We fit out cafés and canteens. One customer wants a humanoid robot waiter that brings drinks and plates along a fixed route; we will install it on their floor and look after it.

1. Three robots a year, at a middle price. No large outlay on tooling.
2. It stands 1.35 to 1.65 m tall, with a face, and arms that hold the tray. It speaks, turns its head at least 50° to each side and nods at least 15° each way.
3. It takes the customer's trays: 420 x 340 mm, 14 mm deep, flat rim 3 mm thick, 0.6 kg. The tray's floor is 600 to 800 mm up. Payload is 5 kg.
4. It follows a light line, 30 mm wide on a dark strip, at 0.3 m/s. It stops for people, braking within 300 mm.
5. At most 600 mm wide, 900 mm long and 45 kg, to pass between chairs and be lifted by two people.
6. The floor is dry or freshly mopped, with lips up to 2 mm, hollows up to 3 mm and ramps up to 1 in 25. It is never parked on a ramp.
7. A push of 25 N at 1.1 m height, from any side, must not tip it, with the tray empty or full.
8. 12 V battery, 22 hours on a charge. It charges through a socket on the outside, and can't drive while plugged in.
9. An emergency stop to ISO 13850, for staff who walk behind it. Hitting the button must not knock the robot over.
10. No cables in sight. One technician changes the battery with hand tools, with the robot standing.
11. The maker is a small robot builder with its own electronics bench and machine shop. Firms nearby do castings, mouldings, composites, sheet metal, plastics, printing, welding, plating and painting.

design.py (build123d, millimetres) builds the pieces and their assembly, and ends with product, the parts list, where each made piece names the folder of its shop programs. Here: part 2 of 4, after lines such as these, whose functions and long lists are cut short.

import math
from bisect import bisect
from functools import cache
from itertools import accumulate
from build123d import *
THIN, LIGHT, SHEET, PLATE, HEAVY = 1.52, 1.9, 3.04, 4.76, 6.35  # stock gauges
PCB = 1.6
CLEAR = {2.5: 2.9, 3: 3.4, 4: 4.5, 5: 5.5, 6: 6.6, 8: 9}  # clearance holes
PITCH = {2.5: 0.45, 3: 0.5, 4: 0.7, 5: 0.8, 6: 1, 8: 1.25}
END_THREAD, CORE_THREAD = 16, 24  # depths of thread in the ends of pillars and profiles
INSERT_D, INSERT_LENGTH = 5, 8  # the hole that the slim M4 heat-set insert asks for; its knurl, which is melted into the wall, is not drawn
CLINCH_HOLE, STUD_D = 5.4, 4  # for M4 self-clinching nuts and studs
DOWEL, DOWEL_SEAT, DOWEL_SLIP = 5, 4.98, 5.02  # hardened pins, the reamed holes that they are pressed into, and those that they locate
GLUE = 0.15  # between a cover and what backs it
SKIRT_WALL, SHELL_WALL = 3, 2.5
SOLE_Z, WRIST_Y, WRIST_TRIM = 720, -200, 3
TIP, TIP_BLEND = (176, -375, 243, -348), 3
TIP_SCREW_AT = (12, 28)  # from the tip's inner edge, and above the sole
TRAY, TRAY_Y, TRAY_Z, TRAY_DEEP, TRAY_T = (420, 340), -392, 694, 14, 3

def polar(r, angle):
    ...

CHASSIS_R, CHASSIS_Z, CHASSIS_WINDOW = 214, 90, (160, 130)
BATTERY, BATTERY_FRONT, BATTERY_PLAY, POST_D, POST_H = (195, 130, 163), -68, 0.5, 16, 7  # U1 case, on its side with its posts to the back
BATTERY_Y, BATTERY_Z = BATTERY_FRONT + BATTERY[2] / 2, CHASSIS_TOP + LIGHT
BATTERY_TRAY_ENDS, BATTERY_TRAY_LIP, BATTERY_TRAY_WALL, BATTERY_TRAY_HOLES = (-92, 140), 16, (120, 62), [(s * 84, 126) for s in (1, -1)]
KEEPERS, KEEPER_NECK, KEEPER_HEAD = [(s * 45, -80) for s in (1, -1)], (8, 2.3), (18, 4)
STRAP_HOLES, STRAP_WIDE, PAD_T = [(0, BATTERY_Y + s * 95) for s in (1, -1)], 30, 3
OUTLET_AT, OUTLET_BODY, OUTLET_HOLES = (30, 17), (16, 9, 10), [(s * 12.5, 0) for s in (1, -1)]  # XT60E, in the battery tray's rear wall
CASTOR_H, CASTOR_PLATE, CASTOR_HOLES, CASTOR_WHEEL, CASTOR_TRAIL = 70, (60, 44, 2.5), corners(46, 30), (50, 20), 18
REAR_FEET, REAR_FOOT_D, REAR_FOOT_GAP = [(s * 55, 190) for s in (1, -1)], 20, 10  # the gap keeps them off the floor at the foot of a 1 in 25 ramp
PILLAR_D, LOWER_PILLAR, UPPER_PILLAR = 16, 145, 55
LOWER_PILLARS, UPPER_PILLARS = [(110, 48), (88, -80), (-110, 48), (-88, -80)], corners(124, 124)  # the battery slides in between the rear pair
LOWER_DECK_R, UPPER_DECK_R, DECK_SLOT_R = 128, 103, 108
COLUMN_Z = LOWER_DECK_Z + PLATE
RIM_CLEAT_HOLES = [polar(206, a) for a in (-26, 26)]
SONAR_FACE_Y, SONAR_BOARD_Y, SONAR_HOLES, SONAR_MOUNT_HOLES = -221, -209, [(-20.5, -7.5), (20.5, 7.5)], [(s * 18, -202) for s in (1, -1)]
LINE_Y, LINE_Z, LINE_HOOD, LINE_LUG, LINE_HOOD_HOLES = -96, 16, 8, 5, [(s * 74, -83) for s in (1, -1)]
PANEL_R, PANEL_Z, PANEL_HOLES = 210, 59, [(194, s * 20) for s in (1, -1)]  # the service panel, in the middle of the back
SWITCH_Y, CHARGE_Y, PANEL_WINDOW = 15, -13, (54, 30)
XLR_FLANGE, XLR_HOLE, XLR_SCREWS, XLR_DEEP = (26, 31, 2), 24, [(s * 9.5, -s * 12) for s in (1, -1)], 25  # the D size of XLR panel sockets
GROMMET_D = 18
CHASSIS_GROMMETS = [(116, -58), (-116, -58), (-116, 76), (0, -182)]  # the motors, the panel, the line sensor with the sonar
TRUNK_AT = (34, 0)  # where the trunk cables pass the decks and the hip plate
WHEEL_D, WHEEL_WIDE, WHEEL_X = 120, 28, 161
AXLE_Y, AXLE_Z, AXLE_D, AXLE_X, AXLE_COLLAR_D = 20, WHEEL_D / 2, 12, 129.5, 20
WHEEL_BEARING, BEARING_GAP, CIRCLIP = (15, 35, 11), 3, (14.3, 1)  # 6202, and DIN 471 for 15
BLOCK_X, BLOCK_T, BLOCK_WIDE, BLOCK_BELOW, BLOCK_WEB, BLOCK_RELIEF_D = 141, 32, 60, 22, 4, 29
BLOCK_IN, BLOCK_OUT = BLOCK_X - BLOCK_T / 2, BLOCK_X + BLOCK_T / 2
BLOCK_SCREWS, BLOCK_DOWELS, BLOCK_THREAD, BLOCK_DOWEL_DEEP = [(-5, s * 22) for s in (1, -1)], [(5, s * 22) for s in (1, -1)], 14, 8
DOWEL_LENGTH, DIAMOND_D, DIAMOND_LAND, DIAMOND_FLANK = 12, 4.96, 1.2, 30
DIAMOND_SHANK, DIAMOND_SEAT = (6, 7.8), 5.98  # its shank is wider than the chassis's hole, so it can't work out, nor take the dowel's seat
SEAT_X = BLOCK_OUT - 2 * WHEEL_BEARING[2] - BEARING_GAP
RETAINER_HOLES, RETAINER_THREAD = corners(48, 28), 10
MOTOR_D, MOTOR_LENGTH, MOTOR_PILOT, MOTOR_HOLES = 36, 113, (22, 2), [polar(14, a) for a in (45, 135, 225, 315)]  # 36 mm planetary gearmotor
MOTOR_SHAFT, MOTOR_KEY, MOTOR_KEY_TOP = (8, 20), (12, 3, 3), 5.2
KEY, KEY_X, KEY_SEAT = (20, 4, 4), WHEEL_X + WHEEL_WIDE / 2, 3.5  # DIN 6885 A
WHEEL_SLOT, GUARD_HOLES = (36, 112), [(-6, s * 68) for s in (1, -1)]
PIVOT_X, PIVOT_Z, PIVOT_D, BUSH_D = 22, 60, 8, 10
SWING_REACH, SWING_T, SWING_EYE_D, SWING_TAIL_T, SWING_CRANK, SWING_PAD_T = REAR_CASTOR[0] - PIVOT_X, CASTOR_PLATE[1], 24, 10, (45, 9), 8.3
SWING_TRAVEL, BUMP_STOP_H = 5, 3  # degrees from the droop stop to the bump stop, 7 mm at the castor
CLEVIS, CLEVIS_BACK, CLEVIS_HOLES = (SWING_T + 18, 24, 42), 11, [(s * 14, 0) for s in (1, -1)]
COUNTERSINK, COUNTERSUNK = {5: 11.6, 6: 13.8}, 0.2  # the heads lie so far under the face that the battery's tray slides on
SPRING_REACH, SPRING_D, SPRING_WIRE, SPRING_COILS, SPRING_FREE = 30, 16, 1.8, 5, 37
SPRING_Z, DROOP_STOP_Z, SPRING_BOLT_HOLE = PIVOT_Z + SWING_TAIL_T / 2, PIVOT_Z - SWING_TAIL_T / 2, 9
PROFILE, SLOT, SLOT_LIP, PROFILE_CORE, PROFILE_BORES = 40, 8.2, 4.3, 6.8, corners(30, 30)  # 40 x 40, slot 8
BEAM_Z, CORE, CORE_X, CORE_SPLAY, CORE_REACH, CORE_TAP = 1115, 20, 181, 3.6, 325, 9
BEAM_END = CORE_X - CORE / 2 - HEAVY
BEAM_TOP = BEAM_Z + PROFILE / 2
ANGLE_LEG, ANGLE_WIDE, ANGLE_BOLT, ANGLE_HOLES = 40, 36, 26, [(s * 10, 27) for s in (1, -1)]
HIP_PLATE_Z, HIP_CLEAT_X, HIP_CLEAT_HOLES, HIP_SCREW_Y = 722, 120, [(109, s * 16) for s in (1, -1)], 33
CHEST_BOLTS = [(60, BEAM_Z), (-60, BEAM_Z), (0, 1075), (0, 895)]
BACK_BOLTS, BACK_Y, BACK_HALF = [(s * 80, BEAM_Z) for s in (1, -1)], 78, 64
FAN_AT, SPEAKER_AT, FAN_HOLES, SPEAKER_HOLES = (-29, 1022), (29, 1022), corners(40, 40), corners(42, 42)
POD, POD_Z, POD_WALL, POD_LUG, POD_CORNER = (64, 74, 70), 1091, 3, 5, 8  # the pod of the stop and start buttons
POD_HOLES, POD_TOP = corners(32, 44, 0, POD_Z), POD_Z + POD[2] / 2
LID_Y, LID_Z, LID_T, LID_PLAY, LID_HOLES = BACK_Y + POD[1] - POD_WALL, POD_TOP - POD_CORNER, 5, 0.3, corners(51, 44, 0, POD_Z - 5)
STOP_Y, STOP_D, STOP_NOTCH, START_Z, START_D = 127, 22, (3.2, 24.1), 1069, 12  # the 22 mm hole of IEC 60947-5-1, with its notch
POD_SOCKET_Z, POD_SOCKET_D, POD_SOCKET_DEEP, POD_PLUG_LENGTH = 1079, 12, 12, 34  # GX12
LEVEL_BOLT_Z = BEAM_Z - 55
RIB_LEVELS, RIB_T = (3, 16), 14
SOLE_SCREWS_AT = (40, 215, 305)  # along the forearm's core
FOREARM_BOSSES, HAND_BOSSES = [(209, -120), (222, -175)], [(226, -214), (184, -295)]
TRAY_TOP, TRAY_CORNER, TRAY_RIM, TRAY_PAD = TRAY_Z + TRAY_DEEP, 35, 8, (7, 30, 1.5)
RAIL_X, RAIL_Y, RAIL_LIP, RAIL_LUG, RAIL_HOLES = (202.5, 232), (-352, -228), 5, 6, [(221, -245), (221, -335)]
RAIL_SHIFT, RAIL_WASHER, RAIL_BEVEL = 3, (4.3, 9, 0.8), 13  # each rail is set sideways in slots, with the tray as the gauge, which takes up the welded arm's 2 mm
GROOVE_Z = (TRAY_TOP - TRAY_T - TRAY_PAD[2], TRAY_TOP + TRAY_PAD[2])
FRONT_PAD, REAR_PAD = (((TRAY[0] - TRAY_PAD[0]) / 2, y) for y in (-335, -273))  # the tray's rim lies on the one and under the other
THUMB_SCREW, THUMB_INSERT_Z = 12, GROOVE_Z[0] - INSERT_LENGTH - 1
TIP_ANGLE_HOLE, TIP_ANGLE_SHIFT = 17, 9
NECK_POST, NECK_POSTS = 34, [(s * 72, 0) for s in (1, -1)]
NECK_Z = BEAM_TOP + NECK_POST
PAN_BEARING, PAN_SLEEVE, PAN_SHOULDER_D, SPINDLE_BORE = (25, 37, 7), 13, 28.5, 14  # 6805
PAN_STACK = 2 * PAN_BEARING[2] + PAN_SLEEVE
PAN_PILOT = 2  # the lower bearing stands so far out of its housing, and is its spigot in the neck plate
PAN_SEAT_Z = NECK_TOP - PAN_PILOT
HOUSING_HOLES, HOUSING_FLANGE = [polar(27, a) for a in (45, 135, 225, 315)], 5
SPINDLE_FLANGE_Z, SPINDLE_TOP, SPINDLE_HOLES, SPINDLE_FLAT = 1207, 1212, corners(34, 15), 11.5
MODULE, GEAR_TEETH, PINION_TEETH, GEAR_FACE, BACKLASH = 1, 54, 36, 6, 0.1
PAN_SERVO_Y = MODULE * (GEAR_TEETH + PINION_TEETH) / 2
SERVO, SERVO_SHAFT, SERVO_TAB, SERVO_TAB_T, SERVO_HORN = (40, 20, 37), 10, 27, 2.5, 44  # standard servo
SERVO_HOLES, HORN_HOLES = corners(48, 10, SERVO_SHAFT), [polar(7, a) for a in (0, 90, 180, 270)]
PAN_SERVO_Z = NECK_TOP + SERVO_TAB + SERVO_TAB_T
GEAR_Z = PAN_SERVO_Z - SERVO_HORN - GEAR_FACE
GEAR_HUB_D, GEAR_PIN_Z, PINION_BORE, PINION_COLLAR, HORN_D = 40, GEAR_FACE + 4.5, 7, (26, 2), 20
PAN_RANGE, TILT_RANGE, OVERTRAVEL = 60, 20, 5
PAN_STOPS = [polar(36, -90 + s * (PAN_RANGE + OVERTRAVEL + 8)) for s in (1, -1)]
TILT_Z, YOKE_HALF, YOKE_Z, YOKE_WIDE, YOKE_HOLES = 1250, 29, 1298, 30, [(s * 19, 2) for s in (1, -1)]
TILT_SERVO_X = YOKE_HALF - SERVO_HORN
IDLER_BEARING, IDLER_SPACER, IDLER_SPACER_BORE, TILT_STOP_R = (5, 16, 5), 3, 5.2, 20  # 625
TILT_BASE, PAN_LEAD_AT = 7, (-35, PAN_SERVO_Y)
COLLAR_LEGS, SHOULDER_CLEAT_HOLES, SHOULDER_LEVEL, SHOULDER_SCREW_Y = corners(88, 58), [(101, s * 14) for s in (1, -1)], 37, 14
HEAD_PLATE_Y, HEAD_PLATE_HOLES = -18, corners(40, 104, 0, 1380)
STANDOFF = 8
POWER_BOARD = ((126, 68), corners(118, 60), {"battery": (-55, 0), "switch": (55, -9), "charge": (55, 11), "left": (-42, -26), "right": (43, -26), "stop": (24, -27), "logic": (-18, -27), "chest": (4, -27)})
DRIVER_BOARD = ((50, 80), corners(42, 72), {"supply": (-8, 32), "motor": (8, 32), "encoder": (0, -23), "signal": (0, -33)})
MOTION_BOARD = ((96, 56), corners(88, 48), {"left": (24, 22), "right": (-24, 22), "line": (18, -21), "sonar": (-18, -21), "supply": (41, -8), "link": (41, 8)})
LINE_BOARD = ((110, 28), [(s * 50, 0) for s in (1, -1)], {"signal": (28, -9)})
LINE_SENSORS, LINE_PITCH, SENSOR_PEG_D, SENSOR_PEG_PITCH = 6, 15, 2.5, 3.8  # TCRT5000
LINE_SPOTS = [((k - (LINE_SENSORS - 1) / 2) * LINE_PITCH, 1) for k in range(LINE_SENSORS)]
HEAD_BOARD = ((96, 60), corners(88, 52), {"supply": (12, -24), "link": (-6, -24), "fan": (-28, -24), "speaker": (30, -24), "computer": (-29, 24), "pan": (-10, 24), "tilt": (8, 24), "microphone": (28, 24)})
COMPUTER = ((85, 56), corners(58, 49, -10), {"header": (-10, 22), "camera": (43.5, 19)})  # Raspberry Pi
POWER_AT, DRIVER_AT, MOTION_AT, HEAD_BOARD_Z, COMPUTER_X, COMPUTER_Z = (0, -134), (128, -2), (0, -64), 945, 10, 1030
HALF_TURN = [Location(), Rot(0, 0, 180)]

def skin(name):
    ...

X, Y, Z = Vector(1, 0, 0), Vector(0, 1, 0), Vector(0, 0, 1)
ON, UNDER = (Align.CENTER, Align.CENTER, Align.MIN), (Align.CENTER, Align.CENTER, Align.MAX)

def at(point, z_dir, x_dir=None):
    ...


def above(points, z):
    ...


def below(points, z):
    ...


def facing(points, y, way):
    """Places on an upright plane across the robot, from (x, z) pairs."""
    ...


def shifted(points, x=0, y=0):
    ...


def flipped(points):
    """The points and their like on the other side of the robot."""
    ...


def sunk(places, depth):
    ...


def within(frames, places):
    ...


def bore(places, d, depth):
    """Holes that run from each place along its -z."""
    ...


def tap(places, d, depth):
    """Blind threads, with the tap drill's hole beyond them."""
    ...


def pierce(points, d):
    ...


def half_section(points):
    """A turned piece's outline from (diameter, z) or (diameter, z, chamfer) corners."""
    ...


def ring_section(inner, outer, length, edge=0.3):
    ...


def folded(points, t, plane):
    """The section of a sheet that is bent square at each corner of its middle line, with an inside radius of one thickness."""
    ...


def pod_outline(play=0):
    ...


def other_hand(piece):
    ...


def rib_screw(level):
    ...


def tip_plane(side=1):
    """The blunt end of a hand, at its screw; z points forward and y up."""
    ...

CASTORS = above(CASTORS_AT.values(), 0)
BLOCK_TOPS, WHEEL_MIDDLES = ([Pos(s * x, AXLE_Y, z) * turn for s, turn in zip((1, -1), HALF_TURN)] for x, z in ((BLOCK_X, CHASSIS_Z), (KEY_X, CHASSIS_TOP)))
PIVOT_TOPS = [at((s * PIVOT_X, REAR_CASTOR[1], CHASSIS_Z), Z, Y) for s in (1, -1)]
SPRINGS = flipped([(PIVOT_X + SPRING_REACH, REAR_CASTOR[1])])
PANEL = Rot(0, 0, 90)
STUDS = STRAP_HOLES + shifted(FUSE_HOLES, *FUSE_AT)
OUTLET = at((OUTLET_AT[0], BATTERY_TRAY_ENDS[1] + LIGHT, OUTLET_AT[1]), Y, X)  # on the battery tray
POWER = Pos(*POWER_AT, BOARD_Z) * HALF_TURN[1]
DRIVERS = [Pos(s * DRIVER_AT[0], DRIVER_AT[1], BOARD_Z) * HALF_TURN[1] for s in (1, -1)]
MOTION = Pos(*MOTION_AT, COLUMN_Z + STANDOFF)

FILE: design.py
def plan(frames, points):
    """Where points of those frames lie, seen from above."""
    return [(p.position.X, p.position.Y) for p in within(frames, above(points, 0))]


def chassis_threads():
    """The chassis's tapped holes, by thread."""
    return {3: plan([POWER], POWER_BOARD[1]) + plan(DRIVERS, DRIVER_BOARD[1]), 4: plan(WHEEL_MIDDLES, GUARD_HOLES) + plan([PANEL], PANEL_HOLES) + LINE_HOOD_HOLES,
            5: BATTERY_TRAY_HOLES + KEEPERS + plan(CASTORS[:2], CASTOR_HOLES)}


def chassis_countersinks():
    return {5: plan(PIVOT_TOPS, CLEVIS_HOLES) + REAR_FEET, 6: SPRINGS}


def make_chassis():
    with BuildPart() as chassis:
        with BuildSketch():
            Circle(CHASSIS_R)
            with Locations((0, BATTERY_Y)):
                RectangleRounded(*CHASSIS_WINDOW, 25, mode=Mode.SUBTRACT)
            with Locations(*flipped([(KEY_X, AXLE_Y)])):
                RectangleRounded(*WHEEL_SLOT, 5, mode=Mode.SUBTRACT)
            pierce(LOWER_PILLARS + plan(BLOCK_TOPS, BLOCK_SCREWS), CLEAR[6])
            pierce(plan(BLOCK_TOPS, BLOCK_DOWELS), DOWEL_SLIP)
            pierce(plan(HALF_TURN, RIM_CLEAT_HOLES) + SONAR_MOUNT_HOLES, CLEAR[4])
            pierce(CHASSIS_GROMMETS, GROMMET_D)
            for d, points in chassis_threads().items():
                pierce(points, d)
        extrude(amount=PLATE)
        for d, points in chassis_countersinks().items():
            with Locations(*above(points, PLATE)):
                CounterSinkHole(CLEAR[d] / 2, COUNTERSINK[d] / 2, counter_sink_angle=90)
    return chassis.part


def hat(half, high, flange, t):
    """The middle line of a top hat that is open downward, or upward if `high` is negative."""
    foot = math.copysign(t / 2, high)
    return [(-flange, foot), (-half - t / 2, foot), (-half - t / 2, high + foot), (half + t / 2, high + foot), (half + t / 2, foot), (flange, foot)]


def make_battery_tray():
    """A drawer: its tongue slides under two keepers, and its rear wall is the handle. Its underside is at z = 0."""
    (front, back), (wide, high), mid = BATTERY_TRAY_ENDS, BATTERY_TRAY_WALL, LIGHT / 2
    side, lip_front, lip_back = BATTERY[0] / 2 + BATTERY_PLAY + mid, BATTERY_FRONT + 4, BATTERY_FRONT + BATTERY[2] - 4
    with BuildPart() as tray:
        extrude(folded([(-side, BATTERY_TRAY_LIP), (-side, mid), (side, mid), (side, BATTERY_TRAY_LIP)], LIGHT, Plane.XZ.offset(-lip_front)), lip_back - lip_front, dir=Y)
        extrude(folded([(lip_back, mid), (back + mid, mid), (back + mid, high)], LIGHT, Plane.YZ), wide / 2, both=True)
        with BuildSketch() as floor:
            half = [(60, front), (70, lip_front), (side - 5, lip_front), (side - 5, back - 4)]
            Polygon(*half, *((-x, y) for x, y in half[::-1]), align=None)
            fillet([v for v in floor.vertices() if not lip_front - 1 < v.Y < lip_back], 5)
        extrude(amount=LIGHT)
        with BuildSketch():
            with Locations(*KEEPERS):
                r, mouth = KEEPER_NECK[0] / 2 + 0.3, front - KEEPERS[0][1]
                Circle(r)
                Polygon((r, 0), (-r, 0), (-r, mouth + 4), (-r - 3, mouth), (r + 3, mouth), (r, mouth + 4), align=None)
            with Locations(*flipped([(46, BATTERY_Y)])):
                RectangleRounded(56, 110, 15)
        extrude(amount=LIGHT, mode=Mode.SUBTRACT)
        with BuildSketch(Plane.XZ.offset(-back)):
            with Locations((0, high - 19)):
                SlotOverall(90, 22)
            with Locations(OUTLET_AT):
                RectangleRounded(OUTLET_BODY[0] + 0.6, OUTLET_BODY[1] + 0.6, 1)
        extrude(amount=-LIGHT, mode=Mode.SUBTRACT)
        bore(within([OUTLET], above(OUTLET_HOLES, 0)), CLEAR[3], LIGHT)
        bore(above(BATTERY_TRAY_HOLES, LIGHT), CLEAR[5], LIGHT)
        bore(above(STUDS, LIGHT), STUD_D, LIGHT)
    return tray.part


def make_battery_keeper():
    """Its head stands on z = 0."""
    top = KEEPER_HEAD[1] + KEEPER_NECK[1]
    with BuildPart() as keeper:
        revolve(half_section([(CLEAR[5], 0, 0.3), (KEEPER_HEAD[0], 0, 0.3), (*KEEPER_HEAD, 0.8), (KEEPER_NECK[0], KEEPER_HEAD[1]), (KEEPER_NECK[0], top, 0.3), (CLEAR[5], top, 0.3)]))
    return keeper.part


def make_battery_strap():
    with BuildPart() as strap:
        extrude(folded(hat(BATTERY[2] / 2 + BATTERY_PLAY, BATTERY[1] + PAD_T - 0.5, 103, LIGHT), LIGHT, Plane.YZ), STRAP_WIDE / 2, both=True)
        bore(above(shifted(STRAP_HOLES, 0, -BATTERY_Y), LIGHT), CLEAR[4], LIGHT)
    return strap.part


def make_battery_pad():
    with BuildPart() as pad:
        with BuildSketch():
            RectangleRounded(STRAP_WIDE, BATTERY[2] - 13, 2)
        extrude(amount=PAD_T)
    return pad.part


def make_castor_riser():
    with BuildPart() as riser:
        Box(*CASTOR_PLATE[:2], CHASSIS_Z - CASTOR_H, align=ON)
        bore(below(CASTOR_HOLES, 0), CLEAR[5], CHASSIS_Z - CASTOR_H)
    return riser.part


def make_rear_foot():
    """It catches the robot when it leans back; its top is at z = 0."""
    length = CHASSIS_Z - REAR_FOOT_GAP
    with BuildPart() as foot:
        revolve(half_section([(0, -length), (REAR_FOOT_D, -length, 2), (REAR_FOOT_D, 0, 0.5), (0, 0)]))
        tap([Location()], 5, 14)
    return foot.part


def pillar(length):
    with BuildPart() as post:
        revolve(half_section([(0, 0), (PILLAR_D, 0, 0.5), (PILLAR_D, length, 0.5), (0, length)]))
        tap([Pos(0, 0, length), Rot(180, 0, 0)], 6, END_THREAD)
    return post.part


def make_lower_pillar():
    return pillar(LOWER_PILLAR)


def make_upper_pillar():
    return pillar(UPPER_PILLAR)


def make_lower_deck():
    with BuildPart() as deck:
        with BuildSketch():
            Circle(LOWER_DECK_R)
            pierce(LOWER_PILLARS + UPPER_PILLARS, CLEAR[6])
            pierce(PROFILE_BORES, CLEAR[5])
            pierce(plan([MOTION], MOTION_BOARD[1]), 3)
            with Locations((0, -DECK_SLOT_R)):
                SlotOverall(56, 20, mode=Mode.SUBTRACT)
            with Locations(*flipped([(DECK_SLOT_R, 0)])):
                SlotOverall(30, 14, rotation=90, mode=Mode.SUBTRACT)
        extrude(amount=PLATE)
    return deck.part


def column_window():
    """The column's way through a plate, the screws of its two angles, and the trunk cables' way."""
    RectangleRounded(PROFILE + 1, PROFILE + 1, 2, mode=Mode.SUBTRACT)
    pierce(plan(HALF_TURN, ANGLE_HOLES_ON_PLATE), CLEAR[5])
    with Locations(TRUNK_AT):
        RectangleRounded(18, 34, 8, mode=Mode.SUBTRACT)


ANGLE_HOLES_ON_PLATE = shifted(ANGLE_HOLES, 0, PROFILE / 2)


def make_upper_deck():
    with BuildPart() as deck:
        with BuildSketch():
            Circle(UPPER_DECK_R)
            pierce(UPPER_PILLARS, CLEAR[6])
            column_window()
        extrude(amount=SHEET)
    return deck.part


def make_service_panel():
    with BuildPart() as panel:
        extrude(folded([(PANEL_R - 24, CHASSIS_Z - THIN / 2), (PANEL_R - THIN / 2, CHASSIS_Z - THIN / 2), (PANEL_R - THIN / 2, PANEL_Z - 18)], THIN, Plane.XZ), 30, both=True)
        bore(above(PANEL_HOLES, CHASSIS_Z), CLEAR[4], THIN)
        with Locations(panel_seat(SWITCH_Y)):
            Box(19.2, 12.9, 4, mode=Mode.SUBTRACT)  # the standard cut-out of a 21 x 15 rocker
        bore([panel_seat(CHARGE_Y)], XLR_HOLE, THIN)
        bore(within([panel_seat(CHARGE_Y)], above(XLR_SCREWS, 0)), 3, THIN)
    return panel.part


def panel_seat(y):
    return at((PANEL_R, y, PANEL_Z), X, Y)


# ------------------------------------------------------------------ wheel drives
PILOT_BORE, MOTOR_SCREW_ROOM, LEAD_IN = MOTOR_PILOT[0] + 0.03, 6.4, 0.4


def bore_mouths(part, top):
    return [e for e in part.edges().filter_by(GeomType.CIRCLE) if e.is_closed and e.radius > 4 and abs(e.arc_center.Z) > top - 0.01]


def on_block(points):
    """Places on a wheel block's top, from points (outward, back) on the chassis."""
    return [at((y, CHASSIS_Z - AXLE_Z, x), Y) for x, y in points]


def make_wheel_block():
    """Drawn about the axle, which runs outward along z; y points up. The bearings' seat and the motor's pilot are one stepped bore."""
    top = BLOCK_T / 2
    with BuildPart() as block:
        with BuildSketch() as outline:
            with Locations((0, -BLOCK_BELOW)):
                Rectangle(BLOCK_WIDE, BLOCK_BELOW + CHASSIS_Z - AXLE_Z, align=(Align.CENTER, Align.MIN))
            fillet([v for v in outline.vertices() if v.Y < 0], 6)
            Circle(PILOT_BORE / 2, mode=Mode.SUBTRACT)
            pierce(MOTOR_HOLES, CLEAR[3])
        extrude(amount=top, both=True)
        bore([Pos(0, 0, top)], WHEEL_BEARING[1], BLOCK_OUT - SEAT_X)
        bore([Pos(0, 0, top)], BLOCK_RELIEF_D, BLOCK_T - BLOCK_WEB)
        bore(above(MOTOR_HOLES, top), MOTOR_SCREW_ROOM, BLOCK_T - BLOCK_WEB)
        chamfer(bore_mouths(block, top), LEAD_IN)
        tap(above(RETAINER_HOLES, top), 4, RETAINER_THREAD)
        tap(on_block(BLOCK_SCREWS), 6, BLOCK_THREAD)
        for place, d in zip(on_block(BLOCK_DOWELS), (DOWEL_SEAT, DIAMOND_SEAT)):
            bore([place], d, BLOCK_DOWEL_DEEP)
    return block.part


def sleeve(inner, outer, length):
    with BuildPart() as tube:
        revolve(ring_section(inner, outer, length))
    return tube.part


def make_bearing_spacer():
    return sleeve(31, WHEEL_BEARING[1] - 0.2, BEARING_GAP)


def make_axle_spacer():
    """Between the inner rings, as long as the spacer between the outer ones: the bearings are pressed on by their inner rings, and get no preload."""
    return sleeve(WHEEL_BEARING[0] + 0.1, AXLE_COLLAR_D, BEARING_GAP)


def make_bearing_retainer():
    with BuildPart() as plate:
        with BuildSketch():
            RectangleRounded(BLOCK_WIDE, 2 * BLOCK_BELOW - 2, 6)
            Circle(15, mode=Mode.SUBTRACT)
            pierce(RETAINER_HOLES, CLEAR[4])
        extrude(amount=THIN)
    return plate.part


AXLE_LENGTH, AXLE_THREAD = WHEEL_X + WHEEL_WIDE - 0.5 - AXLE_X, 12
BEARING_GRIP = 0.01  # of a seat in a ring that turns
CIRCLIP_GROOVE = (SEAT_X - AXLE_X - CIRCLIP[1] - 0.1, SEAT_X - AXLE_X)
SOCKET_D, SOCKET_DEPTH, SOCKET_DRILL = MOTOR_SHAFT[0] + 0.1, 18, 7.8  # the motor's shaft floats in it, and drives by its key
SOCKET_KEYWAY, RUN_OUT_D = (MOTOR_KEY[1], MOTOR_KEY_TOP + 0.2, 15), 4  # wide, from the axis, long; it ends in a cross hole
RUN_OUT = at((WHEEL_BEARING[0] / 2 + 1, 0, SOCKET_KEYWAY[2]), X)


def make_axle():
    journal, collar, (near, far) = WHEEL_BEARING[0] + BEARING_GRIP, (BLOCK_OUT - AXLE_X, WHEEL_X - AXLE_X), CIRCLIP_GROOVE
    with BuildPart() as axle:
        revolve(half_section([(0, SOCKET_DEPTH + 1), (SOCKET_DRILL, SOCKET_DEPTH + 1), (SOCKET_DRILL, SOCKET_DEPTH), (SOCKET_D, SOCKET_DEPTH), (SOCKET_D, 0, 0.4), (journal, 0, 0.4),
                              (journal, near), (CIRCLIP[0], near), (CIRCLIP[0], far), (journal, far), (journal, collar[0]), (AXLE_COLLAR_D, collar[0], 0.3), (AXLE_COLLAR_D, collar[1], 0.3),
                              (AXLE_D - 0.03, collar[1]), (AXLE_D - 0.03, AXLE_LENGTH, 0.7), (0, AXLE_LENGTH)]))
        Box(SOCKET_KEYWAY[1], SOCKET_KEYWAY[0], SOCKET_KEYWAY[2], align=(Align.MIN, Align.CENTER, Align.MIN), mode=Mode.SUBTRACT)
        bore([RUN_OUT], RUN_OUT_D, RUN_OUT.position.X)
        with BuildSketch(Plane((KEY_SEAT, 0, KEY_X - AXLE_X), x_dir=Z, z_dir=X)):
            SlotOverall(*KEY[:2])
        extrude(amount=KEY[2], mode=Mode.SUBTRACT)
        tap([Pos(0, 0, AXLE_LENGTH)], 4, AXLE_THREAD)
    return axle.part


# ------------------------------------------------------------------ suspension of the rear castors
SPRING_SEAT = at((SPRING_REACH, SWING_TAIL_T / 2, 0), Y)
SWING_THREADS = [at((SWING_REACH + x, CASTOR_H - PIVOT_Z, z), -Y) for x, z in CASTOR_HOLES]


def make_swing_arm():
    """A rear castor is screwed under its raised end. Drawn about its pivot, which runs along z; x points outward and y up."""
    (crank, web), rise, end = SWING_CRANK, CASTOR_H - PIVOT_Z, SWING_REACH + CASTOR_PLATE[0] / 2
    with BuildPart() as arm:
        with BuildSketch() as outline:
            Circle(SWING_EYE_D / 2)
            Rectangle(crank + web, SWING_TAIL_T, align=(Align.MIN, Align.CENTER))
            with Locations((crank, rise)):
                Rectangle(web, rise, align=(Align.MIN, Align.MAX))
                Rectangle(end - crank, SWING_PAD_T, align=(Align.MIN, Align.MIN))
            fillet([v for v in outline.vertices() if v.X < end - 1 and abs(v.Y) > 1], 6)
            Circle(BUSH_D / 2, mode=Mode.SUBTRACT)
        extrude(amount=SWING_T / 2, both=True)
        chamfer(bore_mouths(arm, SWING_T / 2), LEAD_IN)
        bore([SPRING_SEAT], SPRING_BOLT_HOLE, SWING_TAIL_T)
        bore(SWING_THREADS, 5, SWING_PAD_T)
    return arm.part


def make_pivot_block():
    """The fork in which a swing arm turns; its top is at z = 0."""
    with BuildPart() as block:
        with BuildSketch(Plane.XZ):
            Rectangle(CLEVIS[0], CLEVIS[2], align=(Align.CENTER, Align.MAX))
            with Locations((0, -CLEVIS_BACK)):
                RectangleRounded(SWING_T + 2.2, 2 * CLEVIS[2], 5, align=(Align.CENTER, Align.MAX), mode=Mode.SUBTRACT)
        extrude(amount=CLEVIS[1] / 2, both=True)
        bore([at((CLEVIS[0] / 2, 0, PIVOT_Z - CHASSIS_Z), X)], PIVOT_D, CLEVIS[0])
        bore(above(CLEVIS_HOLES, 0), 5, CLEVIS_BACK + 3)
    return block.part


PIN_GROOVE, PIN_GRIP = (6, 0.8), CLEVIS[0] + 0.2  # for a DIN 6799 clip of size 6


def make_pivot_pin():
    d, grip = PIVOT_D - 0.04, PIN_GRIP
    with BuildPart() as pin:
        revolve(half_section([(0, -3), (12, -3, 0.5), (12, 0), (d, 0), (d, grip), (PIN_GROOVE[0], grip), (PIN_GROOVE[0], grip + PIN_GROOVE[1]),
                              (d, grip + PIN_GROOVE[1]), (d, grip + 3.5, 0.7), (0, grip + 3.5)]))
    return pin.part


def make_wheel_spring():
    with BuildPart() as spring:
        Cylinder(SPRING_D / 2, CHASSIS_Z - SPRING_Z, align=ON)
        Cylinder(SPRING_D / 2 - SPRING_WIRE, CHASSIS_Z - SPRING_Z, align=ON, mode=Mode.SUBTRACT)
    return spring.part


# ------------------------------------------------------------------ frame
def profile_outline():
    """The outline of 40 x 40 slot 8 profile."""
    half = PROFILE / 2
    flank = [(SLOT / 2, half), (SLOT / 2, half - SLOT_LIP), (10, half - SLOT_LIP), (10, 12.5), (5, 7.5)]
    side = [(half, half - 2), (half - 2, half), *flank, *((-u, v) for u, v in flank[::-1])]
    return [(u * c - v * s, u * s + v * c) for c, s in ((1, 0), (0, 1), (-1, 0), (0, -1)) for u, v in side]


def profile(z0, z1):
    with BuildSketch(Plane.XY.offset(z0)) as section:
        Polygon(*profile_outline(), align=None)
        Circle(PROFILE_CORE / 2, mode=Mode.SUBTRACT)
        pierce(PROFILE_BORES, 5 - PITCH[5])
    extrude(section.sketch, z1 - z0)


COLUMN_LENGTH = BEAM_Z - PROFILE / 2 - COLUMN_Z


def make_column():
    with BuildPart() as column:
        profile(0, COLUMN_LENGTH)
        bore(below(PROFILE_BORES, 0), 5, END_THREAD)
        bore([Pos(0, 0, COLUMN_LENGTH)], 8, CORE_THREAD)
    return column.part


def make_shoulder_beam():
    with BuildPart() as beam:
        profile(-BEAM_END, BEAM_END)
        for ends in (above, below):
            z = BEAM_END if ends is above else -BEAM_END
            bore(ends(PROFILE_BORES, z), 5, END_THREAD)
            bore(ends([(0, 0)], z), 8, CORE_THREAD)
        bore([at((0, PROFILE / 2, 0), Y)], SLOT, PROFILE)
    return beam.part


def make_column_angle():
    with BuildPart() as angle:
        extrude(folded([(SHEET / 2, ANGLE_LEG), (SHEET / 2, SHEET / 2), (ANGLE_LEG, SHEET / 2)], SHEET, Plane.YZ), ANGLE_WIDE / 2, both=True)
        bore(above(ANGLE_HOLES, SHEET), CLEAR[5], SHEET)
        bore(facing([(0, ANGLE_BOLT)], SHEET, 1), CLEAR[8], SHEET)
    return angle.part


def make_hip_plate():
    with BuildPart() as plate:
        with BuildSketch():
            RectangleRounded(2 * HIP_CLEAT_X - 1, 130, 35)
            column_window()
            with Locations(*flipped([(73, 0)])):
                RectangleRounded(40, 84, 18, mode=Mode.SUBTRACT)
            pierce(flipped(HIP_CLEAT_HOLES), CLEAR[4])
        extrude(amount=SHEET)
    return plate.part


CHEST_Y = -PROFILE / 2 - SHEET
HEAD_BOARD_AT, COMPUTER_AT = (at((x, CHEST_Y - STANDOFF, z), -Y, X) for x, z in ((0, HEAD_BOARD_Z), (COMPUTER_X, COMPUTER_Z)))

def make_chest_plate():
    """It ties the beam to the column and carries the boards; drawn as seen from in front, about the beam's middle."""
    with BuildPart() as plate:
        with BuildSketch() as outline:
            half = [(78, PROFILE / 2), (78, -PROFILE / 2), (52, -60), (52, -205), (20, -236)]
            Polygon(*half[::-1], *((-x, y) for x, y in half), align=None)
            fillet(outline.vertices(), 6)
            pierce(shifted(CHEST_BOLTS, 0, -BEAM_Z), CLEAR[8])
            pierce(shifted(HEAD_BOARD[1], 0, HEAD_BOARD_Z - BEAM_Z), 3)
            pierce(shifted(COMPUTER[1], COMPUTER_X, COMPUTER_Z - BEAM_Z), 2.5)
        extrude(amount=SHEET)
    return plate.part


def make_back_bracket():
    """A top hat on the back of the beam, for the stop pod, the fan and the loudspeaker; its top is at z = 0."""
    with BuildPart() as bracket:
        extrude(folded(hat(BACK_HALF - LIGHT, BACK_Y - PROFILE / 2 - LIGHT, 92, LIGHT), LIGHT, Plane.XY), BEAM_TOP - FAN_AT[1] + 32, dir=-Z)
        face = BACK_Y - PROFILE / 2
        bore(facing(shifted(BACK_BOLTS, 0, -BEAM_TOP), LIGHT, 1), CLEAR[8], LIGHT)
        bore(facing(shifted(POD_HOLES, 0, -BEAM_TOP), face, 1), CLINCH_HOLE, LIGHT)
        bore(facing([(0, POD_SOCKET_Z - BEAM_TOP)], face, 1), POD_SOCKET_D + 0.3, LIGHT)
        bore(facing(shifted([FAN_AT, SPEAKER_AT], 0, -BEAM_TOP), face, 1), 46, LIGHT)
        bore(facing(shifted(shifted(FAN_HOLES, *FAN_AT) + shifted(SPEAKER_HOLES, *SPEAKER_AT), 0, -BEAM_TOP), face, 1), CLEAR[3], LIGHT)
    return bracket.part


STOP, START, POD_SOCKET = Pos(0, STOP_Y, POD_TOP), at((0, BACK_Y + POD[1], START_Z), Y, X), at((0, BACK_Y, POD_SOCKET_Z), Y, X)


def make_stop_pod():
    """An open tub on the back bracket; the back slips over it. It stands out so that the stop button is struck from above, ahead of where the rear feet touch, and can't tip the robot."""
    wide, deep, high = POD
    with BuildPart() as pod:
        extrude(Pos(0, BACK_Y) * pod_outline(), LID_Y - BACK_Y, dir=Y)
        extrude(Pos(0, BACK_Y + POD_LUG) * pod_outline(-POD_WALL), deep, dir=Y, mode=Mode.SUBTRACT)
        with Locations((0, BACK_Y + POD_LUG, LID_Z)):
            Box(wide, deep, high, align=(Align.CENTER, Align.MIN, Align.MIN), mode=Mode.SUBTRACT)
        with Locations(*facing(LID_HOLES, LID_Y, 1)):
            Cylinder(5.5, 2 * INSERT_LENGTH, align=UNDER)
        bore(facing(LID_HOLES, LID_Y, 1), INSERT_D, INSERT_LENGTH + 3)
        bore(facing(POD_HOLES, BACK_Y + POD_LUG, 1), CLEAR[4], POD_LUG)
        bore(sunk([POD_SOCKET], -POD_LUG), POD_SOCKET_D + 8, POD_LUG)
    return pod.part


def make_pod_lid():
    """The pod's roof and rear wall. Both buttons are tightened and wired on it at the bench, and come away with it. The roof lies on the tub's walls, between which two lips guide it."""
    wide, deep, high = POD
    front, lip_x = BACK_Y + POD_LUG + LID_PLAY, wide / 2 - POD_WALL - LID_PLAY
    with BuildPart() as lid:
        extrude(Pos(0, front) * pod_outline(), BACK_Y + deep - front, dir=Y)
        fillet(lid.faces().sort_by(Axis.Y)[-1].edges(), 2)
        with Locations((0, LID_Y, LID_Z)):
            Box(wide, deep, high, align=(Align.CENTER, Align.MAX, Align.MAX), mode=Mode.SUBTRACT)
            Box(2 * lip_x, LID_Y - front, 6, align=(Align.CENTER, Align.MAX, Align.CENTER))
        with Locations((0, LID_Y, POD_TOP - LID_T)):
            Box(2 * lip_x - 4, deep, high, align=(Align.CENTER, Align.MAX, Align.MAX), mode=Mode.SUBTRACT)
        with BuildSketch(Plane(STOP)):
            r = STOP_D / 2 + 0.2
            Circle(r)
            Rectangle(STOP_NOTCH[0], STOP_NOTCH[1] - r, align=(Align.CENTER, Align.MAX))
        extrude(amount=-LID_T, mode=Mode.SUBTRACT)
        bore([START], START_D + 0.4, POD_WALL)
        bore(facing(LID_HOLES, LID_Y + POD_WALL, 1), CLEAR[4], POD_WALL)
    return lid.part


def make_shoulder_plate():
    with BuildPart() as plate:
        with BuildSketch() as outline:
            half = [(23, 23), (23, -23), (10, LEVEL_BOLT_Z - BEAM_Z - 10)]
            Polygon(*half[::-1], *((-x, y) for x, y in half), align=None)
            fillet(outline.vertices(), 4)
            pierce([(0, 0)], CLEAR[8])
            pierce(PROFILE_BORES, CLEAR[5])
            pierce([(0, LEVEL_BOLT_Z - BEAM_Z)], 6)
        extrude(amount=HEAVY)
    return plate.part


UPPER_CORE_Z = SOLE_Z + CORE
UPPER_CORE_LENGTH, FORE_CORE_BACK = BEAM_Z + 20 - UPPER_CORE_Z, 18
CORE_BOLT_HOLES = [(BEAM_Z, 8.2), (LEVEL_BOLT_Z, 8.5)]  # the lower one is wide for its M6 bolt, to level the tray
FORE_CORE_THREADS = [at((0, -CORE / 2, FORE_CORE_BACK + s), -Y) for s in SOLE_SCREWS_AT]


def on_upper_core(z):
    return at((CORE / 2, 0, z - UPPER_CORE_Z), X)


def make_upper_arm_core():
    with BuildPart() as core:
        Box(CORE, CORE, UPPER_CORE_LENGTH, align=ON)
        for z, d in CORE_BOLT_HOLES:
            bore([on_upper_core(z)], d, CORE)
        tap([on_upper_core(rib_screw(level).position.Z) for level in RIB_LEVELS], 4, CORE_TAP)
    return core.part


def make_forearm_core():
    with BuildPart() as core:
        Box(CORE, CORE, CORE_REACH + FORE_CORE_BACK, align=ON)
        tap(FORE_CORE_THREADS, 4, CORE_TAP)
    return core.part


def fore_core(side):
    """The frame of a forearm's core, at the elbow: z runs forward, y up."""
    return Pos(side * CORE_X, 0, SOLE_Z + CORE / 2) * Rot(0, 0, side * CORE_SPLAY) * Rot(90, 0, 0)


def sole_screws(side):
    return [fore_core(side) * at((0, -CORE / 2 - SHEET, s), -Y) for s in SOLE_SCREWS_AT]


def tip_angle(side):
    """The frame of the angle behind a hand's tip, on the sole: y points back."""
    tip = tip_plane(side)
    return at(tip.origin + tip.x_dir * side * TIP_ANGLE_SHIFT - tip.z_dir * (SHELL_WALL + GLUE) - Z * TIP_SCREW_AT[1], Z, tip.x_dir)


def make_sole():
    """The black plate under the left forearm and hand; turned over, it serves the right."""
    fore, hand = skin("forearm"), skin("hand")
    inner, outer = ([(p.X + way, p.Y) for p in (*fore.edge(end)[0:13:4], *hand.edge(end)[1::2])] for end, way in ((0, -0.8), (-1, 0.8)))
    with BuildPart() as sole:
        with BuildSketch() as outline:
            Polygon(*inner, *outer[::-1], align=None)
            fillet([v for v in outline.vertices() if v.Y > 0 or v.Y < TIP[3] + 1], 2)
            pierce([(p.position.X, p.position.Y) for p in sole_screws(1)], CLEAR[4])
            pierce(RAIL_HOLES, CLINCH_HOLE)
            pierce(FOREARM_BOSSES + HAND_BOSSES + plan([tip_angle(1)], [(0, TIP_ANGLE_HOLE)]), CLEAR[3])
        extrude(amount=SHEET)
    return sole.part


def make_tip_angle():
    with BuildPart() as angle:
        extrude(folded([(SHEET / 2, TIP_SCREW_AT[1] + 5), (SHEET / 2, SHEET / 2), (TIP_ANGLE_HOLE + 7, SHEET / 2)], SHEET, Plane.YZ), TIP_ANGLE_SHIFT + 4, both=True)
        with BuildSketch():
            Polygon((TIP_ANGLE_SHIFT + 4, 8), (TIP_ANGLE_SHIFT + 4, TIP_ANGLE_HOLE + 7), (5, TIP_ANGLE_HOLE + 7), align=None)
            mirror(about=Plane.YZ)
        extrude(amount=SHEET, both=True, mode=Mode.SUBTRACT)
        bore(above([(0, TIP_ANGLE_HOLE)], SHEET) + facing(flipped([(TIP_ANGLE_SHIFT, TIP_SCREW_AT[1])]), SHEET, 1), 3, SHEET)
    return angle.part


@cache
def make_left_tray_rail():
    """A short grooved rail under the hand, on two screws in cross slots. The tray's rim slides into it as far as its corner, and a thumb screw clamps it there."""
    (inner, outer), (front, back), (low, high), top = RAIL_X, RAIL_Y, GROOVE_Z, SOLE_Z - SHEET
    with BuildPart() as rail:
        with Locations((inner, front, top)):
            Box(outer - inner, back - front, top - low + RAIL_LIP, align=(Align.MIN, Align.MIN, Align.MAX))
        chamfer(rail.edges().filter_by(Axis.Y).group_by(Axis.Z)[0].sort_by(Axis.X)[-1], RAIL_BEVEL)
        fillet([e for e in rail.edges() if (e @ 0.5).X > inner + 1 and (e @ 0.5).Z < top - 1], 2.5)
        with Locations((*REAR_PAD, THUMB_INSERT_Z)):
            Cylinder(5.5, low - THUMB_INSERT_Z, align=ON)
        with BuildSketch(Plane.XY.offset(low)):
            with Locations((0, TRAY_Y)):
                RectangleRounded(TRAY[0] + 1, TRAY[1] + 1, TRAY_CORNER + 0.5)
        extrude(amount=high - low, mode=Mode.SUBTRACT)
        chamfer([e for e in rail.edges() if abs((e @ 0.5).Y - front) < 0.01 and low - 0.01 < (e @ 0.5).Z < high + 0.01], 1.5)
        bore(below([REAR_PAD], THUMB_INSERT_Z), INSERT_D, INSERT_LENGTH + 1)
        for points, z, wide, deep in ((RAIL_HOLES, top, CLEAR[4], RAIL_LUG), (RAIL_HOLES, top - RAIL_LUG, RAIL_WASHER[1] + 0.6, 20), (plan(sole_screws(1)[-1:], [(0, 0)]), top, 9, 3)):
            with BuildSketch(Plane.XY.offset(z)), Locations(*points):
                SlotCenterToCenter(2 * RAIL_SHIFT, wide)
            extrude(amount=-deep, mode=Mode.SUBTRACT)
    return rail.part


def make_tray_pad():
    with BuildPart() as pad:
        with BuildSketch():
            RectangleRounded(*TRAY_PAD[:2], 2)
        extrude(amount=TRAY_PAD[2])
    return pad.part


def make_right_tray_rail():
    return other_hand(make_left_tray_rail())


# ------------------------------------------------------------------ neck
PAN_SERVO = Pos(0, PAN_SERVO_Y, PAN_SERVO_Z) * Rot(180, 0, 0)
TILT_SERVO = at((TILT_SERVO_X, 0, TILT_Z), X, Z)


def servo_window(mode=Mode.SUBTRACT, play=0.6):
    with Locations((SERVO_SHAFT, 0)):
        RectangleRounded(SERVO[0] + 0.6, SERVO[1] + play, 2.5, mode=mode)


PAN_SERVO_PLAY, PILOT_LEAD_IN = 0.1, 0.3


def make_neck_plate():
    """The bearing's recess and the close window of the servo set the gears' centres."""
    with BuildPart() as plate:
        with BuildSketch() as outline:
            half = [(55, -40), (109, -24), (109, 24), (55, 66)]
            Polygon(*half, *((-x, y) for x, y in half[::-1]), align=None)
            fillet(outline.vertices(), 8)
            Circle(PAN_BEARING[1] / 2 - 2, mode=Mode.SUBTRACT)
            with Locations((0, PAN_SERVO_Y)):
                servo_window(play=PAN_SERVO_PLAY)
            pierce(shifted(SERVO_HOLES, 0, PAN_SERVO_Y), 3)
            pierce(HOUSING_HOLES, 4)
            pierce(PAN_STOPS, DOWEL_SEAT)
            pierce([PAN_LEAD_AT], GROMMET_D)
            pierce(NECK_POSTS, CLEAR[8])
            pierce(COLLAR_LEGS + flipped(SHOULDER_CLEAT_HOLES), CLEAR[4])
        extrude(amount=PLATE)
        bore([Pos(0, 0, PLATE)], PAN_BEARING[1], PAN_PILOT)
        chamfer(plate.edges().filter_by(GeomType.CIRCLE).sort_by(SortBy.RADIUS)[-2:].sort_by(Axis.Z)[-1], PILOT_LEAD_IN)
    return plate.part


def make_neck_post():
    return sleeve(CLEAR[8], 20, NECK_POST)


def make_pan_housing():
    seat, deep = PAN_BEARING[1], PAN_STACK - PAN_PILOT
    with BuildPart() as housing:
        revolve(half_section([(seat, 0, 0.5), (64, 0, 0.5), (64, HOUSING_FLANGE, 0.5), (44, HOUSING_FLANGE), (44, deep + 2, 0.5), (seat - 4, deep + 2), (seat - 4, deep), (seat, deep)]))
        bore(below(HOUSING_HOLES, 0), CLEAR[4], HOUSING_FLANGE)
    return housing.part


def make_pan_sleeve():
    return sleeve(PAN_BEARING[1] - 4, PAN_BEARING[1] - 0.2, PAN_SLEEVE)


def make_spindle_sleeve():
    """Between the inner rings, as long as the sleeve between the outer ones."""
    return sleeve(PAN_BEARING[0] + 0.1, PAN_SHOULDER_D, PAN_SLEEVE)


SPINDLE_FLAT_LENGTH = GEAR_PIN_Z + 4


def make_pan_spindle():
    shoulder, flange, top = (z - GEAR_Z for z in (PAN_SEAT_Z + PAN_STACK, SPINDLE_FLANGE_Z, SPINDLE_TOP))
    seat = PAN_BEARING[0] + BEARING_GRIP
    with BuildPart() as spindle:
        revolve(half_section([(SPINDLE_BORE, 0, 1), (seat, 0, 0.7), (seat, shoulder), (PAN_SHOULDER_D, shoulder), (PAN_SHOULDER_D, flange), (46, flange, 0.5),
                              (46, top, 0.5), (SPINDLE_BORE, top, 0.5)]))
        with Locations((0, SPINDLE_FLAT, 0)):
            Box(20, 2, SPINDLE_FLAT_LENGTH, align=(Align.CENTER, Align.MIN, Align.MIN), mode=Mode.SUBTRACT)
        bore(above(SPINDLE_HOLES, top), CLEAR[4], top - flange)
    return spindle.part


def gear_outline(teeth):
    """A 20 degree involute wheel with a tooth on +x."""
    pitch_r, pressure = MODULE * teeth / 2, math.radians(20)
    base_r, root_r = pitch_r * math.cos(pressure), pitch_r - 1.25 * MODULE

    def half_angle(r):
        lean = math.acos(min(base_r / r, 1))
        return math.degrees((math.pi * MODULE - 2 * BACKLASH) / (4 * pitch_r) + math.tan(pressure) - pressure - math.tan(lean) + lean)

    radii = (root_r, pitch_r, pitch_r + MODULE)
    with BuildSketch() as wheel:
        with BuildLine():
            for a in (k * 360 / teeth for k in range(teeth)):
                rising, falling = ([polar(r, a + way * half_angle(r)) for r in radii] for way in (-1, 1))
                ThreePointArc(*rising)
                Line(rising[-1], falling[-1])
                ThreePointArc(*falling)
                Line(falling[0], polar(root_r, a + 360 / teeth - half_angle(root_r)))
        make_face()
    return wheel.sketch


def make_pan_gear():
    hub, boss, seat = NECK_Z - 1 - GEAR_Z, PAN_SEAT_Z - GEAR_Z, PAN_BEARING[0] + 0.04
    with BuildPart() as gear:
        extrude(gear_outline(GEAR_TEETH), GEAR_FACE)
        Cylinder(GEAR_HUB_D / 2, hub, align=ON)
        Cylinder(PAN_SHOULDER_D / 2, boss, align=ON)
        bore([Pos(0, 0, boss)], seat, boss)
        bore([at((0, GEAR_HUB_D / 2, GEAR_PIN_Z), Y)], 5, GEAR_HUB_D / 2)
        bore([at((0, -GEAR_HUB_D / 2, GEAR_PIN_Z), -Y)], DOWEL_SEAT, GEAR_HUB_D / 2)
    return gear.part


def make_pan_pinion():
    with BuildPart() as pinion:
        extrude(gear_outline(PINION_TEETH), GEAR_FACE)
        top, recess = GEAR_FACE + PINION_COLLAR[1], HORN_D + 0.04  # the collar centres it on the servo's disc
        revolve(half_section([(recess, GEAR_FACE), (PINION_COLLAR[0], GEAR_FACE), (PINION_COLLAR[0], top, 0.3), (recess, top, 0.3)]))
        bore([Pos(0, 0, GEAR_FACE)], PINION_BORE, GEAR_FACE)
        bore(above(HORN_HOLES, GEAR_FACE), CLEAR[3], GEAR_FACE)
    return pinion.part


IDLER_X, IDLER_SEAT = IDLER_SPACER - YOKE_HALF, IDLER_BEARING[1] - 0.01
SERVO_CHEEK_X, CHEEK_T, TILT_LEAD_AT = TILT_SERVO_X + SERVO_TAB, IDLER_BEARING[2], at((-2, 0, 0), -Z)


def make_tilt_bracket():
    """A U on the spindle: the servo sits in its tall cheek, the idler bearing in the short one."""
    axis = TILT_Z - SPINDLE_TOP
    with BuildPart() as bracket:
        with BuildSketch(Plane.XZ) as side:
            Polygon((IDLER_X, 0), (24, 0), (24, TILT_BASE), (SERVO_CHEEK_X, TILT_BASE), (SERVO_CHEEK_X, axis + 40), (SERVO_CHEEK_X - CHEEK_T, axis + 40), (SERVO_CHEEK_X - CHEEK_T, TILT_BASE),
                    (IDLER_X + CHEEK_T, TILT_BASE), (IDLER_X + CHEEK_T, axis + TILT_STOP_R + 8), (IDLER_X, axis + TILT_STOP_R + 8), align=None)
            fillet([v for v in side.vertices() if abs(v.Y - TILT_BASE) < 0.01 and v.X < 20], 5)
        extrude(amount=YOKE_WIDE / 2, both=True)
        cheek = Plane((SERVO_CHEEK_X, 0, axis), x_dir=Z, z_dir=X)
        with BuildSketch(cheek):
            servo_window(Mode.ADD)
        extrude(amount=-CHEEK_T, mode=Mode.SUBTRACT)
        bore(within([cheek.location], above(SERVO_HOLES, 0)), 3, CHEEK_T)
        bore([at((IDLER_X, 0, axis), -X)], IDLER_SEAT, CHEEK_T)
        bore([at((IDLER_X, 0, axis + TILT_STOP_R), -X)], DOWEL_SEAT, CHEEK_T)
        bore([TILT_LEAD_AT], SPINDLE_BORE - 1, TILT_BASE + 5)
        bore(below(SPINDLE_HOLES, 0), 4, TILT_BASE + 3)
    return bracket.part


def make_idler_spacer():
    return sleeve(IDLER_SPACER_BORE, 8, IDLER_SPACER)


def make_tilt_yoke():
    """Drawn about the tilt axis."""
    side, top = YOKE_HALF + SHEET / 2, YOKE_Z - TILT_Z + SHEET / 2
    with BuildPart() as yoke:
        extrude(folded([(-side, 0), (-side, top), (side, top), (side, 0)], SHEET, Plane.XZ), YOKE_WIDE / 2, both=True)
        with Locations(at((side, 0, 0), X), at((-side, 0, 0), X)):
            Cylinder(YOKE_WIDE / 2, SHEET)
        horn_side, idler_side = at((YOKE_HALF + SHEET, 0, 0), X, Z), Plane((-YOKE_HALF, 0, 0), x_dir=Z, z_dir=-X)
        bore(within([horn_side], above(HORN_HOLES, 0)), CLEAR[3], SHEET)
        bore([horn_side], 5.5, SHEET)
        with BuildSketch(idler_side):
            Circle(5.1 / 2)
            SlotArc(CenterArc((0, 0), TILT_STOP_R, -TILT_RANGE - OVERTRAVEL, 2 * (TILT_RANGE + OVERTRAVEL)), DOWEL + 0.6)
        extrude(amount=SHEET, mode=Mode.SUBTRACT)
        bore(above(YOKE_HOLES, top + SHEET / 2), CLEAR[4], SHEET)
    return yoke.part


def make_head_bracket():
    foot = YOKE_Z + SHEET
    with BuildPart() as bracket:
        extrude(folded([(YOKE_WIDE / 2 - 4, SHEET / 2), (HEAD_PLATE_Y + SHEET / 2, SHEET / 2), (HEAD_PLATE_Y + SHEET / 2, 1441 - foot)], SHEET, Plane.YZ), 28, both=True)
        bore(above(YOKE_HOLES, SHEET), CLEAR[4], SHEET)
        bore(facing(shifted(HEAD_PLATE_HOLES, 0, -foot), HEAD_PLATE_Y + SHEET, 1), CLEAR[4], SHEET)
        with BuildSketch(Plane.XZ.offset(-HEAD_PLATE_Y)):
            with Locations((0, 1378 - foot)):
                RectangleRounded(36, 80, 10)
        extrude(amount=-SHEET, mode=Mode.SUBTRACT)
    return bracket.part


# ------------------------------------------------------------------ circuit boards
def bare_board(size, holes, _plugs=None, hole_d=3.2):
    with BuildPart() as board:
        with BuildSketch():
            RectangleRounded(*size, 2)
            pierce(holes, hole_d)
        extrude(amount=PCB)
    return board.part


def make_power_board():
    return bare_board(*POWER_BOARD)


def make_driver_board():
    return bare_board(*DRIVER_BOARD)


def make_motion_board():
    return bare_board(*MOTION_BOARD)


def make_line_board():
    with BuildPart() as board:
        add(bare_board(*LINE_BOARD))
        bore(above([(x, y + s * SENSOR_PEG_PITCH / 2) for x, y in LINE_SPOTS for s in (1, -1)], PCB), SENSOR_PEG_D, PCB)
    return board.part


def make_head_board():
    return bare_board(*HEAD_BOARD)


# ------------------------------------------------------------------ standard parts
HEADS = {"ISO4762": {4: (7, 4, 3), 5: (8.5, 5, 4), 6: (10, 6, 5), 8: (13, 8, 6)},
         "ISO7380": {2.5: (4.7, 1.3, 1.5), 3: (5.7, 1.65, 2), 4: (7.6, 2.2, 2.5), 5: (9.5, 2.75, 3), 6: (10.5, 3.3, 4), 8: (14, 4.4, 5)},
         "ISO10642": {5: (11.2, 3.1, 3), 6: (13.44, 3.72, 4)}, "TAPPING": {2.2: (4.2, 1.8, 1.6), 2.9: (5.5, 2.4, 2), 3.5: (6.6, 2.9, 2.5)}}  # across, high, key
BOLT_HEADS = {6: (10, 4), 8: (13, 5.3)}  # ISO 4017: flats, high
NUTS = {"ISO10511 M3": (3, 5.5, 4), "ISO10511 M4": (4, 7, 5), "ISO7040 M5": (5, 8, 6.2), "ISO7040 M6": (6, 10, 7), "ISO4032 M5": (5, 8, 4.7), "DIN6334 M6": (6, 10, 18),
        "GX12": (POD_SOCKET_D, 15, 3)}  # thread, flats, high


def hexagon_bolt(d, length):
    flats, high = BOLT_HEADS[d]
    with BuildPart() as part:
        with BuildSketch():
            RegularPolygon(flats / 2, 6, major_radius=False)
        extrude(amount=length, both=True)
        revolve(half_section([(0, -length), (d, -length, 0.6), (d, 0), (1.2 * flats, 0, 0.1 * flats), (1.2 * flats, high, 0.1 * flats), (0, high)]), mode=Mode.INTERSECT)
    return part.part


@cache
def screw(name):
    """A screw by its standard name."""
    standard, size = name.split()
    d, length = map(float, size.lstrip("M").split("x"))
    if standard == "ISO4017":
        return hexagon_bolt(d, length)
    with BuildPart() as part:
        if standard == "ISO4026":
            revolve(half_section([(0, -length), (d, -length, 0.12 * d), (d, 0), (0, 0)]))
            top, key, deep = 0, d / 2, 0.4 * d
        elif standard == "ISO10642":
            across_head, high, key = HEADS[standard][d]
            revolve(half_section([(0, -length), (d, -length, 0.12 * d), (d, -high), (across_head, 0), (0, 0)]))
            top, deep = 0, 0.6 * high
        else:
            across_head, top, key = HEADS[standard][d]
            head = {"ISO4762": [(across_head, top, 0.1 * d)], "ISO7380": [(across_head, 0.15 * top), (0.9 * across_head, 0.4 * top), (0.68 * across_head, 0.75 * top), (0.42 * across_head, top)],
                    "TAPPING": [(across_head, 0.58 * top), (0.66 * across_head, top)]}[standard]
            tip = [(0.2 * d, -length), (d, 0.8 * d - length)] if standard == "TAPPING" else [(d, -length, min(0.12 * d, 0.6))]
            revolve(half_section([(0, -length), *tip, (d, 0), (across_head, 0), *head, (0, top)]))
            deep = 0.55 * top
        with BuildSketch(Plane.XY.offset(top)):
            RegularPolygon(key / 2, 6, major_radius=False)
        extrude(amount=-deep, mode=Mode.SUBTRACT)
    return part.part


@cache
def nut(name):
    d, flats, high = NUTS[name]
    with BuildPart() as part:
        with BuildSketch():
            RegularPolygon(flats / 2, 6, major_radius=False)
        extrude(amount=high)
        revolve(half_section([(d, 0), (1.2 * flats, 0, 0.1 * flats), (1.2 * flats, high, 0.1 * flats), (d, high)]), mode=Mode.INTERSECT)
    return part.part


@cache
def ring(inner, outer, length):
    with BuildPart() as part:
        Cylinder(outer / 2, length, align=ON)
        if inner:
            Cylinder(inner / 2, length, align=ON, mode=Mode.SUBTRACT)
    return part.part


def bearing_rings(size, split_d):
    # A sealed ball bearing is drawn as its two rings, with the balls and seals in the outer one
    return ring(size[0], split_d, size[2]), ring(split_d + 0.5, size[1], size[2])


def make_insert():
    with BuildPart() as insert:
        Cylinder(INSERT_D / 2, INSERT_LENGTH, align=UNDER)
        bore([Location()], 4, INSERT_LENGTH)
    return insert.part


def make_clinch_nut():
    with BuildPart() as part:
        revolve(half_section([(4, -0.9), (CLINCH_HOLE, -0.9), (CLINCH_HOLE, 0), (7.9, 0), (7.9, 2), (4, 2)]))
    return part.part


def make_stud():
    with BuildPart() as part:
        revolve(half_section([(0, 0), (STUD_D, 0), (STUD_D, 12, 0.48), (0, 12)]))
    return part.part


def make_diamond_pin():
    """Its round shank stands on z = 0; the two lands of its head face along x, square to the line of the two pins."""
    (shank, shoulder), slope = DIAMOND_SHANK, math.tan(math.radians(DIAMOND_FLANK))
    peak = (DIAMOND_LAND + slope * math.sqrt(DIAMOND_D ** 2 - DIAMOND_LAND ** 2)) / 2
    with BuildPart() as pin:
        revolve(half_section([(0, 0), (shank, 0, 0.4), (shank, shoulder), (DIAMOND_D, shoulder), (DIAMOND_D, DOWEL_LENGTH, 0.5), (0, DOWEL_LENGTH)]))
        with BuildSketch(Plane.XY.offset(shoulder)):
            Circle(shank)
            Polygon((peak / slope, 0), (0, peak), (-peak / slope, 0), (0, -peak), align=None, mode=Mode.SUBTRACT)
        extrude(amount=DOWEL_LENGTH - shoulder, mode=Mode.SUBTRACT)
    return pin.part


def make_thumb_screw():
    """DIN 464, drawn from its tip."""
    with BuildPart() as part:
        revolve(half_section([(0, 0), (4, 0, 0.4), (4, THUMB_SCREW), (8, THUMB_SCREW), (8, THUMB_SCREW + 6), (16, THUMB_SCREW + 6, 0.5), (16, THUMB_SCREW + 9.5, 0.5), (0, THUMB_SCREW + 9.5)]))
    return part.part


def make_circlip():
    lugs = [polar(9, s * 18) for s in (1, -1)]
    with BuildPart() as clip:
        with BuildSketch():
            Circle(9.2)
            with Locations(*lugs):
                Circle(1.7)
            Circle(CIRCLIP[0] / 2, mode=Mode.SUBTRACT)
            Rectangle(12, 2.4, align=(Align.MIN, Align.CENTER), mode=Mode.SUBTRACT)
            pierce(lugs, 1.7)
        extrude(amount=CIRCLIP[1])
    return clip.part


def make_pivot_clip():
    with BuildPart() as clip:
        with BuildSketch():
            Circle(6)
            Circle(PIN_GROOVE[0] / 2, mode=Mode.SUBTRACT)
            Polygon((0, 0), (7, -4.5), (7, 4.5), align=None, mode=Mode.SUBTRACT)
        extrude(amount=0.7)
    return clip.part


def make_bump_stop():
    with BuildPart() as foot:
        Cone(8.4, 10, BUMP_STOP_H, align=UNDER)
    return foot.part


def make_pivot_bush():
    with BuildPart() as bush:
        revolve(half_section([(PIVOT_D, 1), (15, 1), (15, 0), (BUSH_D, 0), (BUSH_D, -9, 0.4), (PIVOT_D, -9)]))
    return bush.part


def make_key():
    with BuildPart() as key:
        with BuildSketch():
            SlotOverall(*KEY[:2])
        extrude(amount=KEY[2])
    return key.part


def make_slot_nut():
    """An M8 nut for slot 8; z = 0 bears under the slot's lips, and x runs along the slot."""
    with BuildPart() as block:
        with BuildSketch(Plane.YZ):
            half = [(5, -6), (6.8, -3.5), (6.8, 0), (3.9, 0), (3.9, 1.5)]
            Polygon(*half, *((-u, v) for u, v in half[::-1]), align=None)
        extrude(amount=11, both=True)
        bore([Pos(0, 0, 1.5)], 8, 7.5)
    return block.part


@cache
def standoff(d):
    with BuildPart() as post:
        with BuildSketch():
            RegularPolygon(2.5, 6, major_radius=False)
        extrude(amount=STANDOFF)
        Cylinder(d / 2, 4, align=UNDER)
        bore([Pos(0, 0, STANDOFF)], d, 6)
    return post.part


def make_grommet():
    with BuildPart() as grommet:
        revolve(half_section([(13, -2.5), (17, -2.5), (19.6, -0.5), (19.6, 0), (GROMMET_D, 0), (GROMMET_D, PLATE), (22, PLATE), (22, PLATE + 2, 1), (13, PLATE + 2)]))
    return grommet.part


def make_cable_clip():
    with BuildPart() as clip:
        with BuildSketch():
            RectangleRounded(22, 32, 3, align=(Align.MIN, Align.CENTER))
            with Locations((3, 0)):
                RectangleRounded(17, 28, 2, align=(Align.MIN, Align.CENTER), mode=Mode.SUBTRACT)
        extrude(amount=6, both=True)
    return clip.part
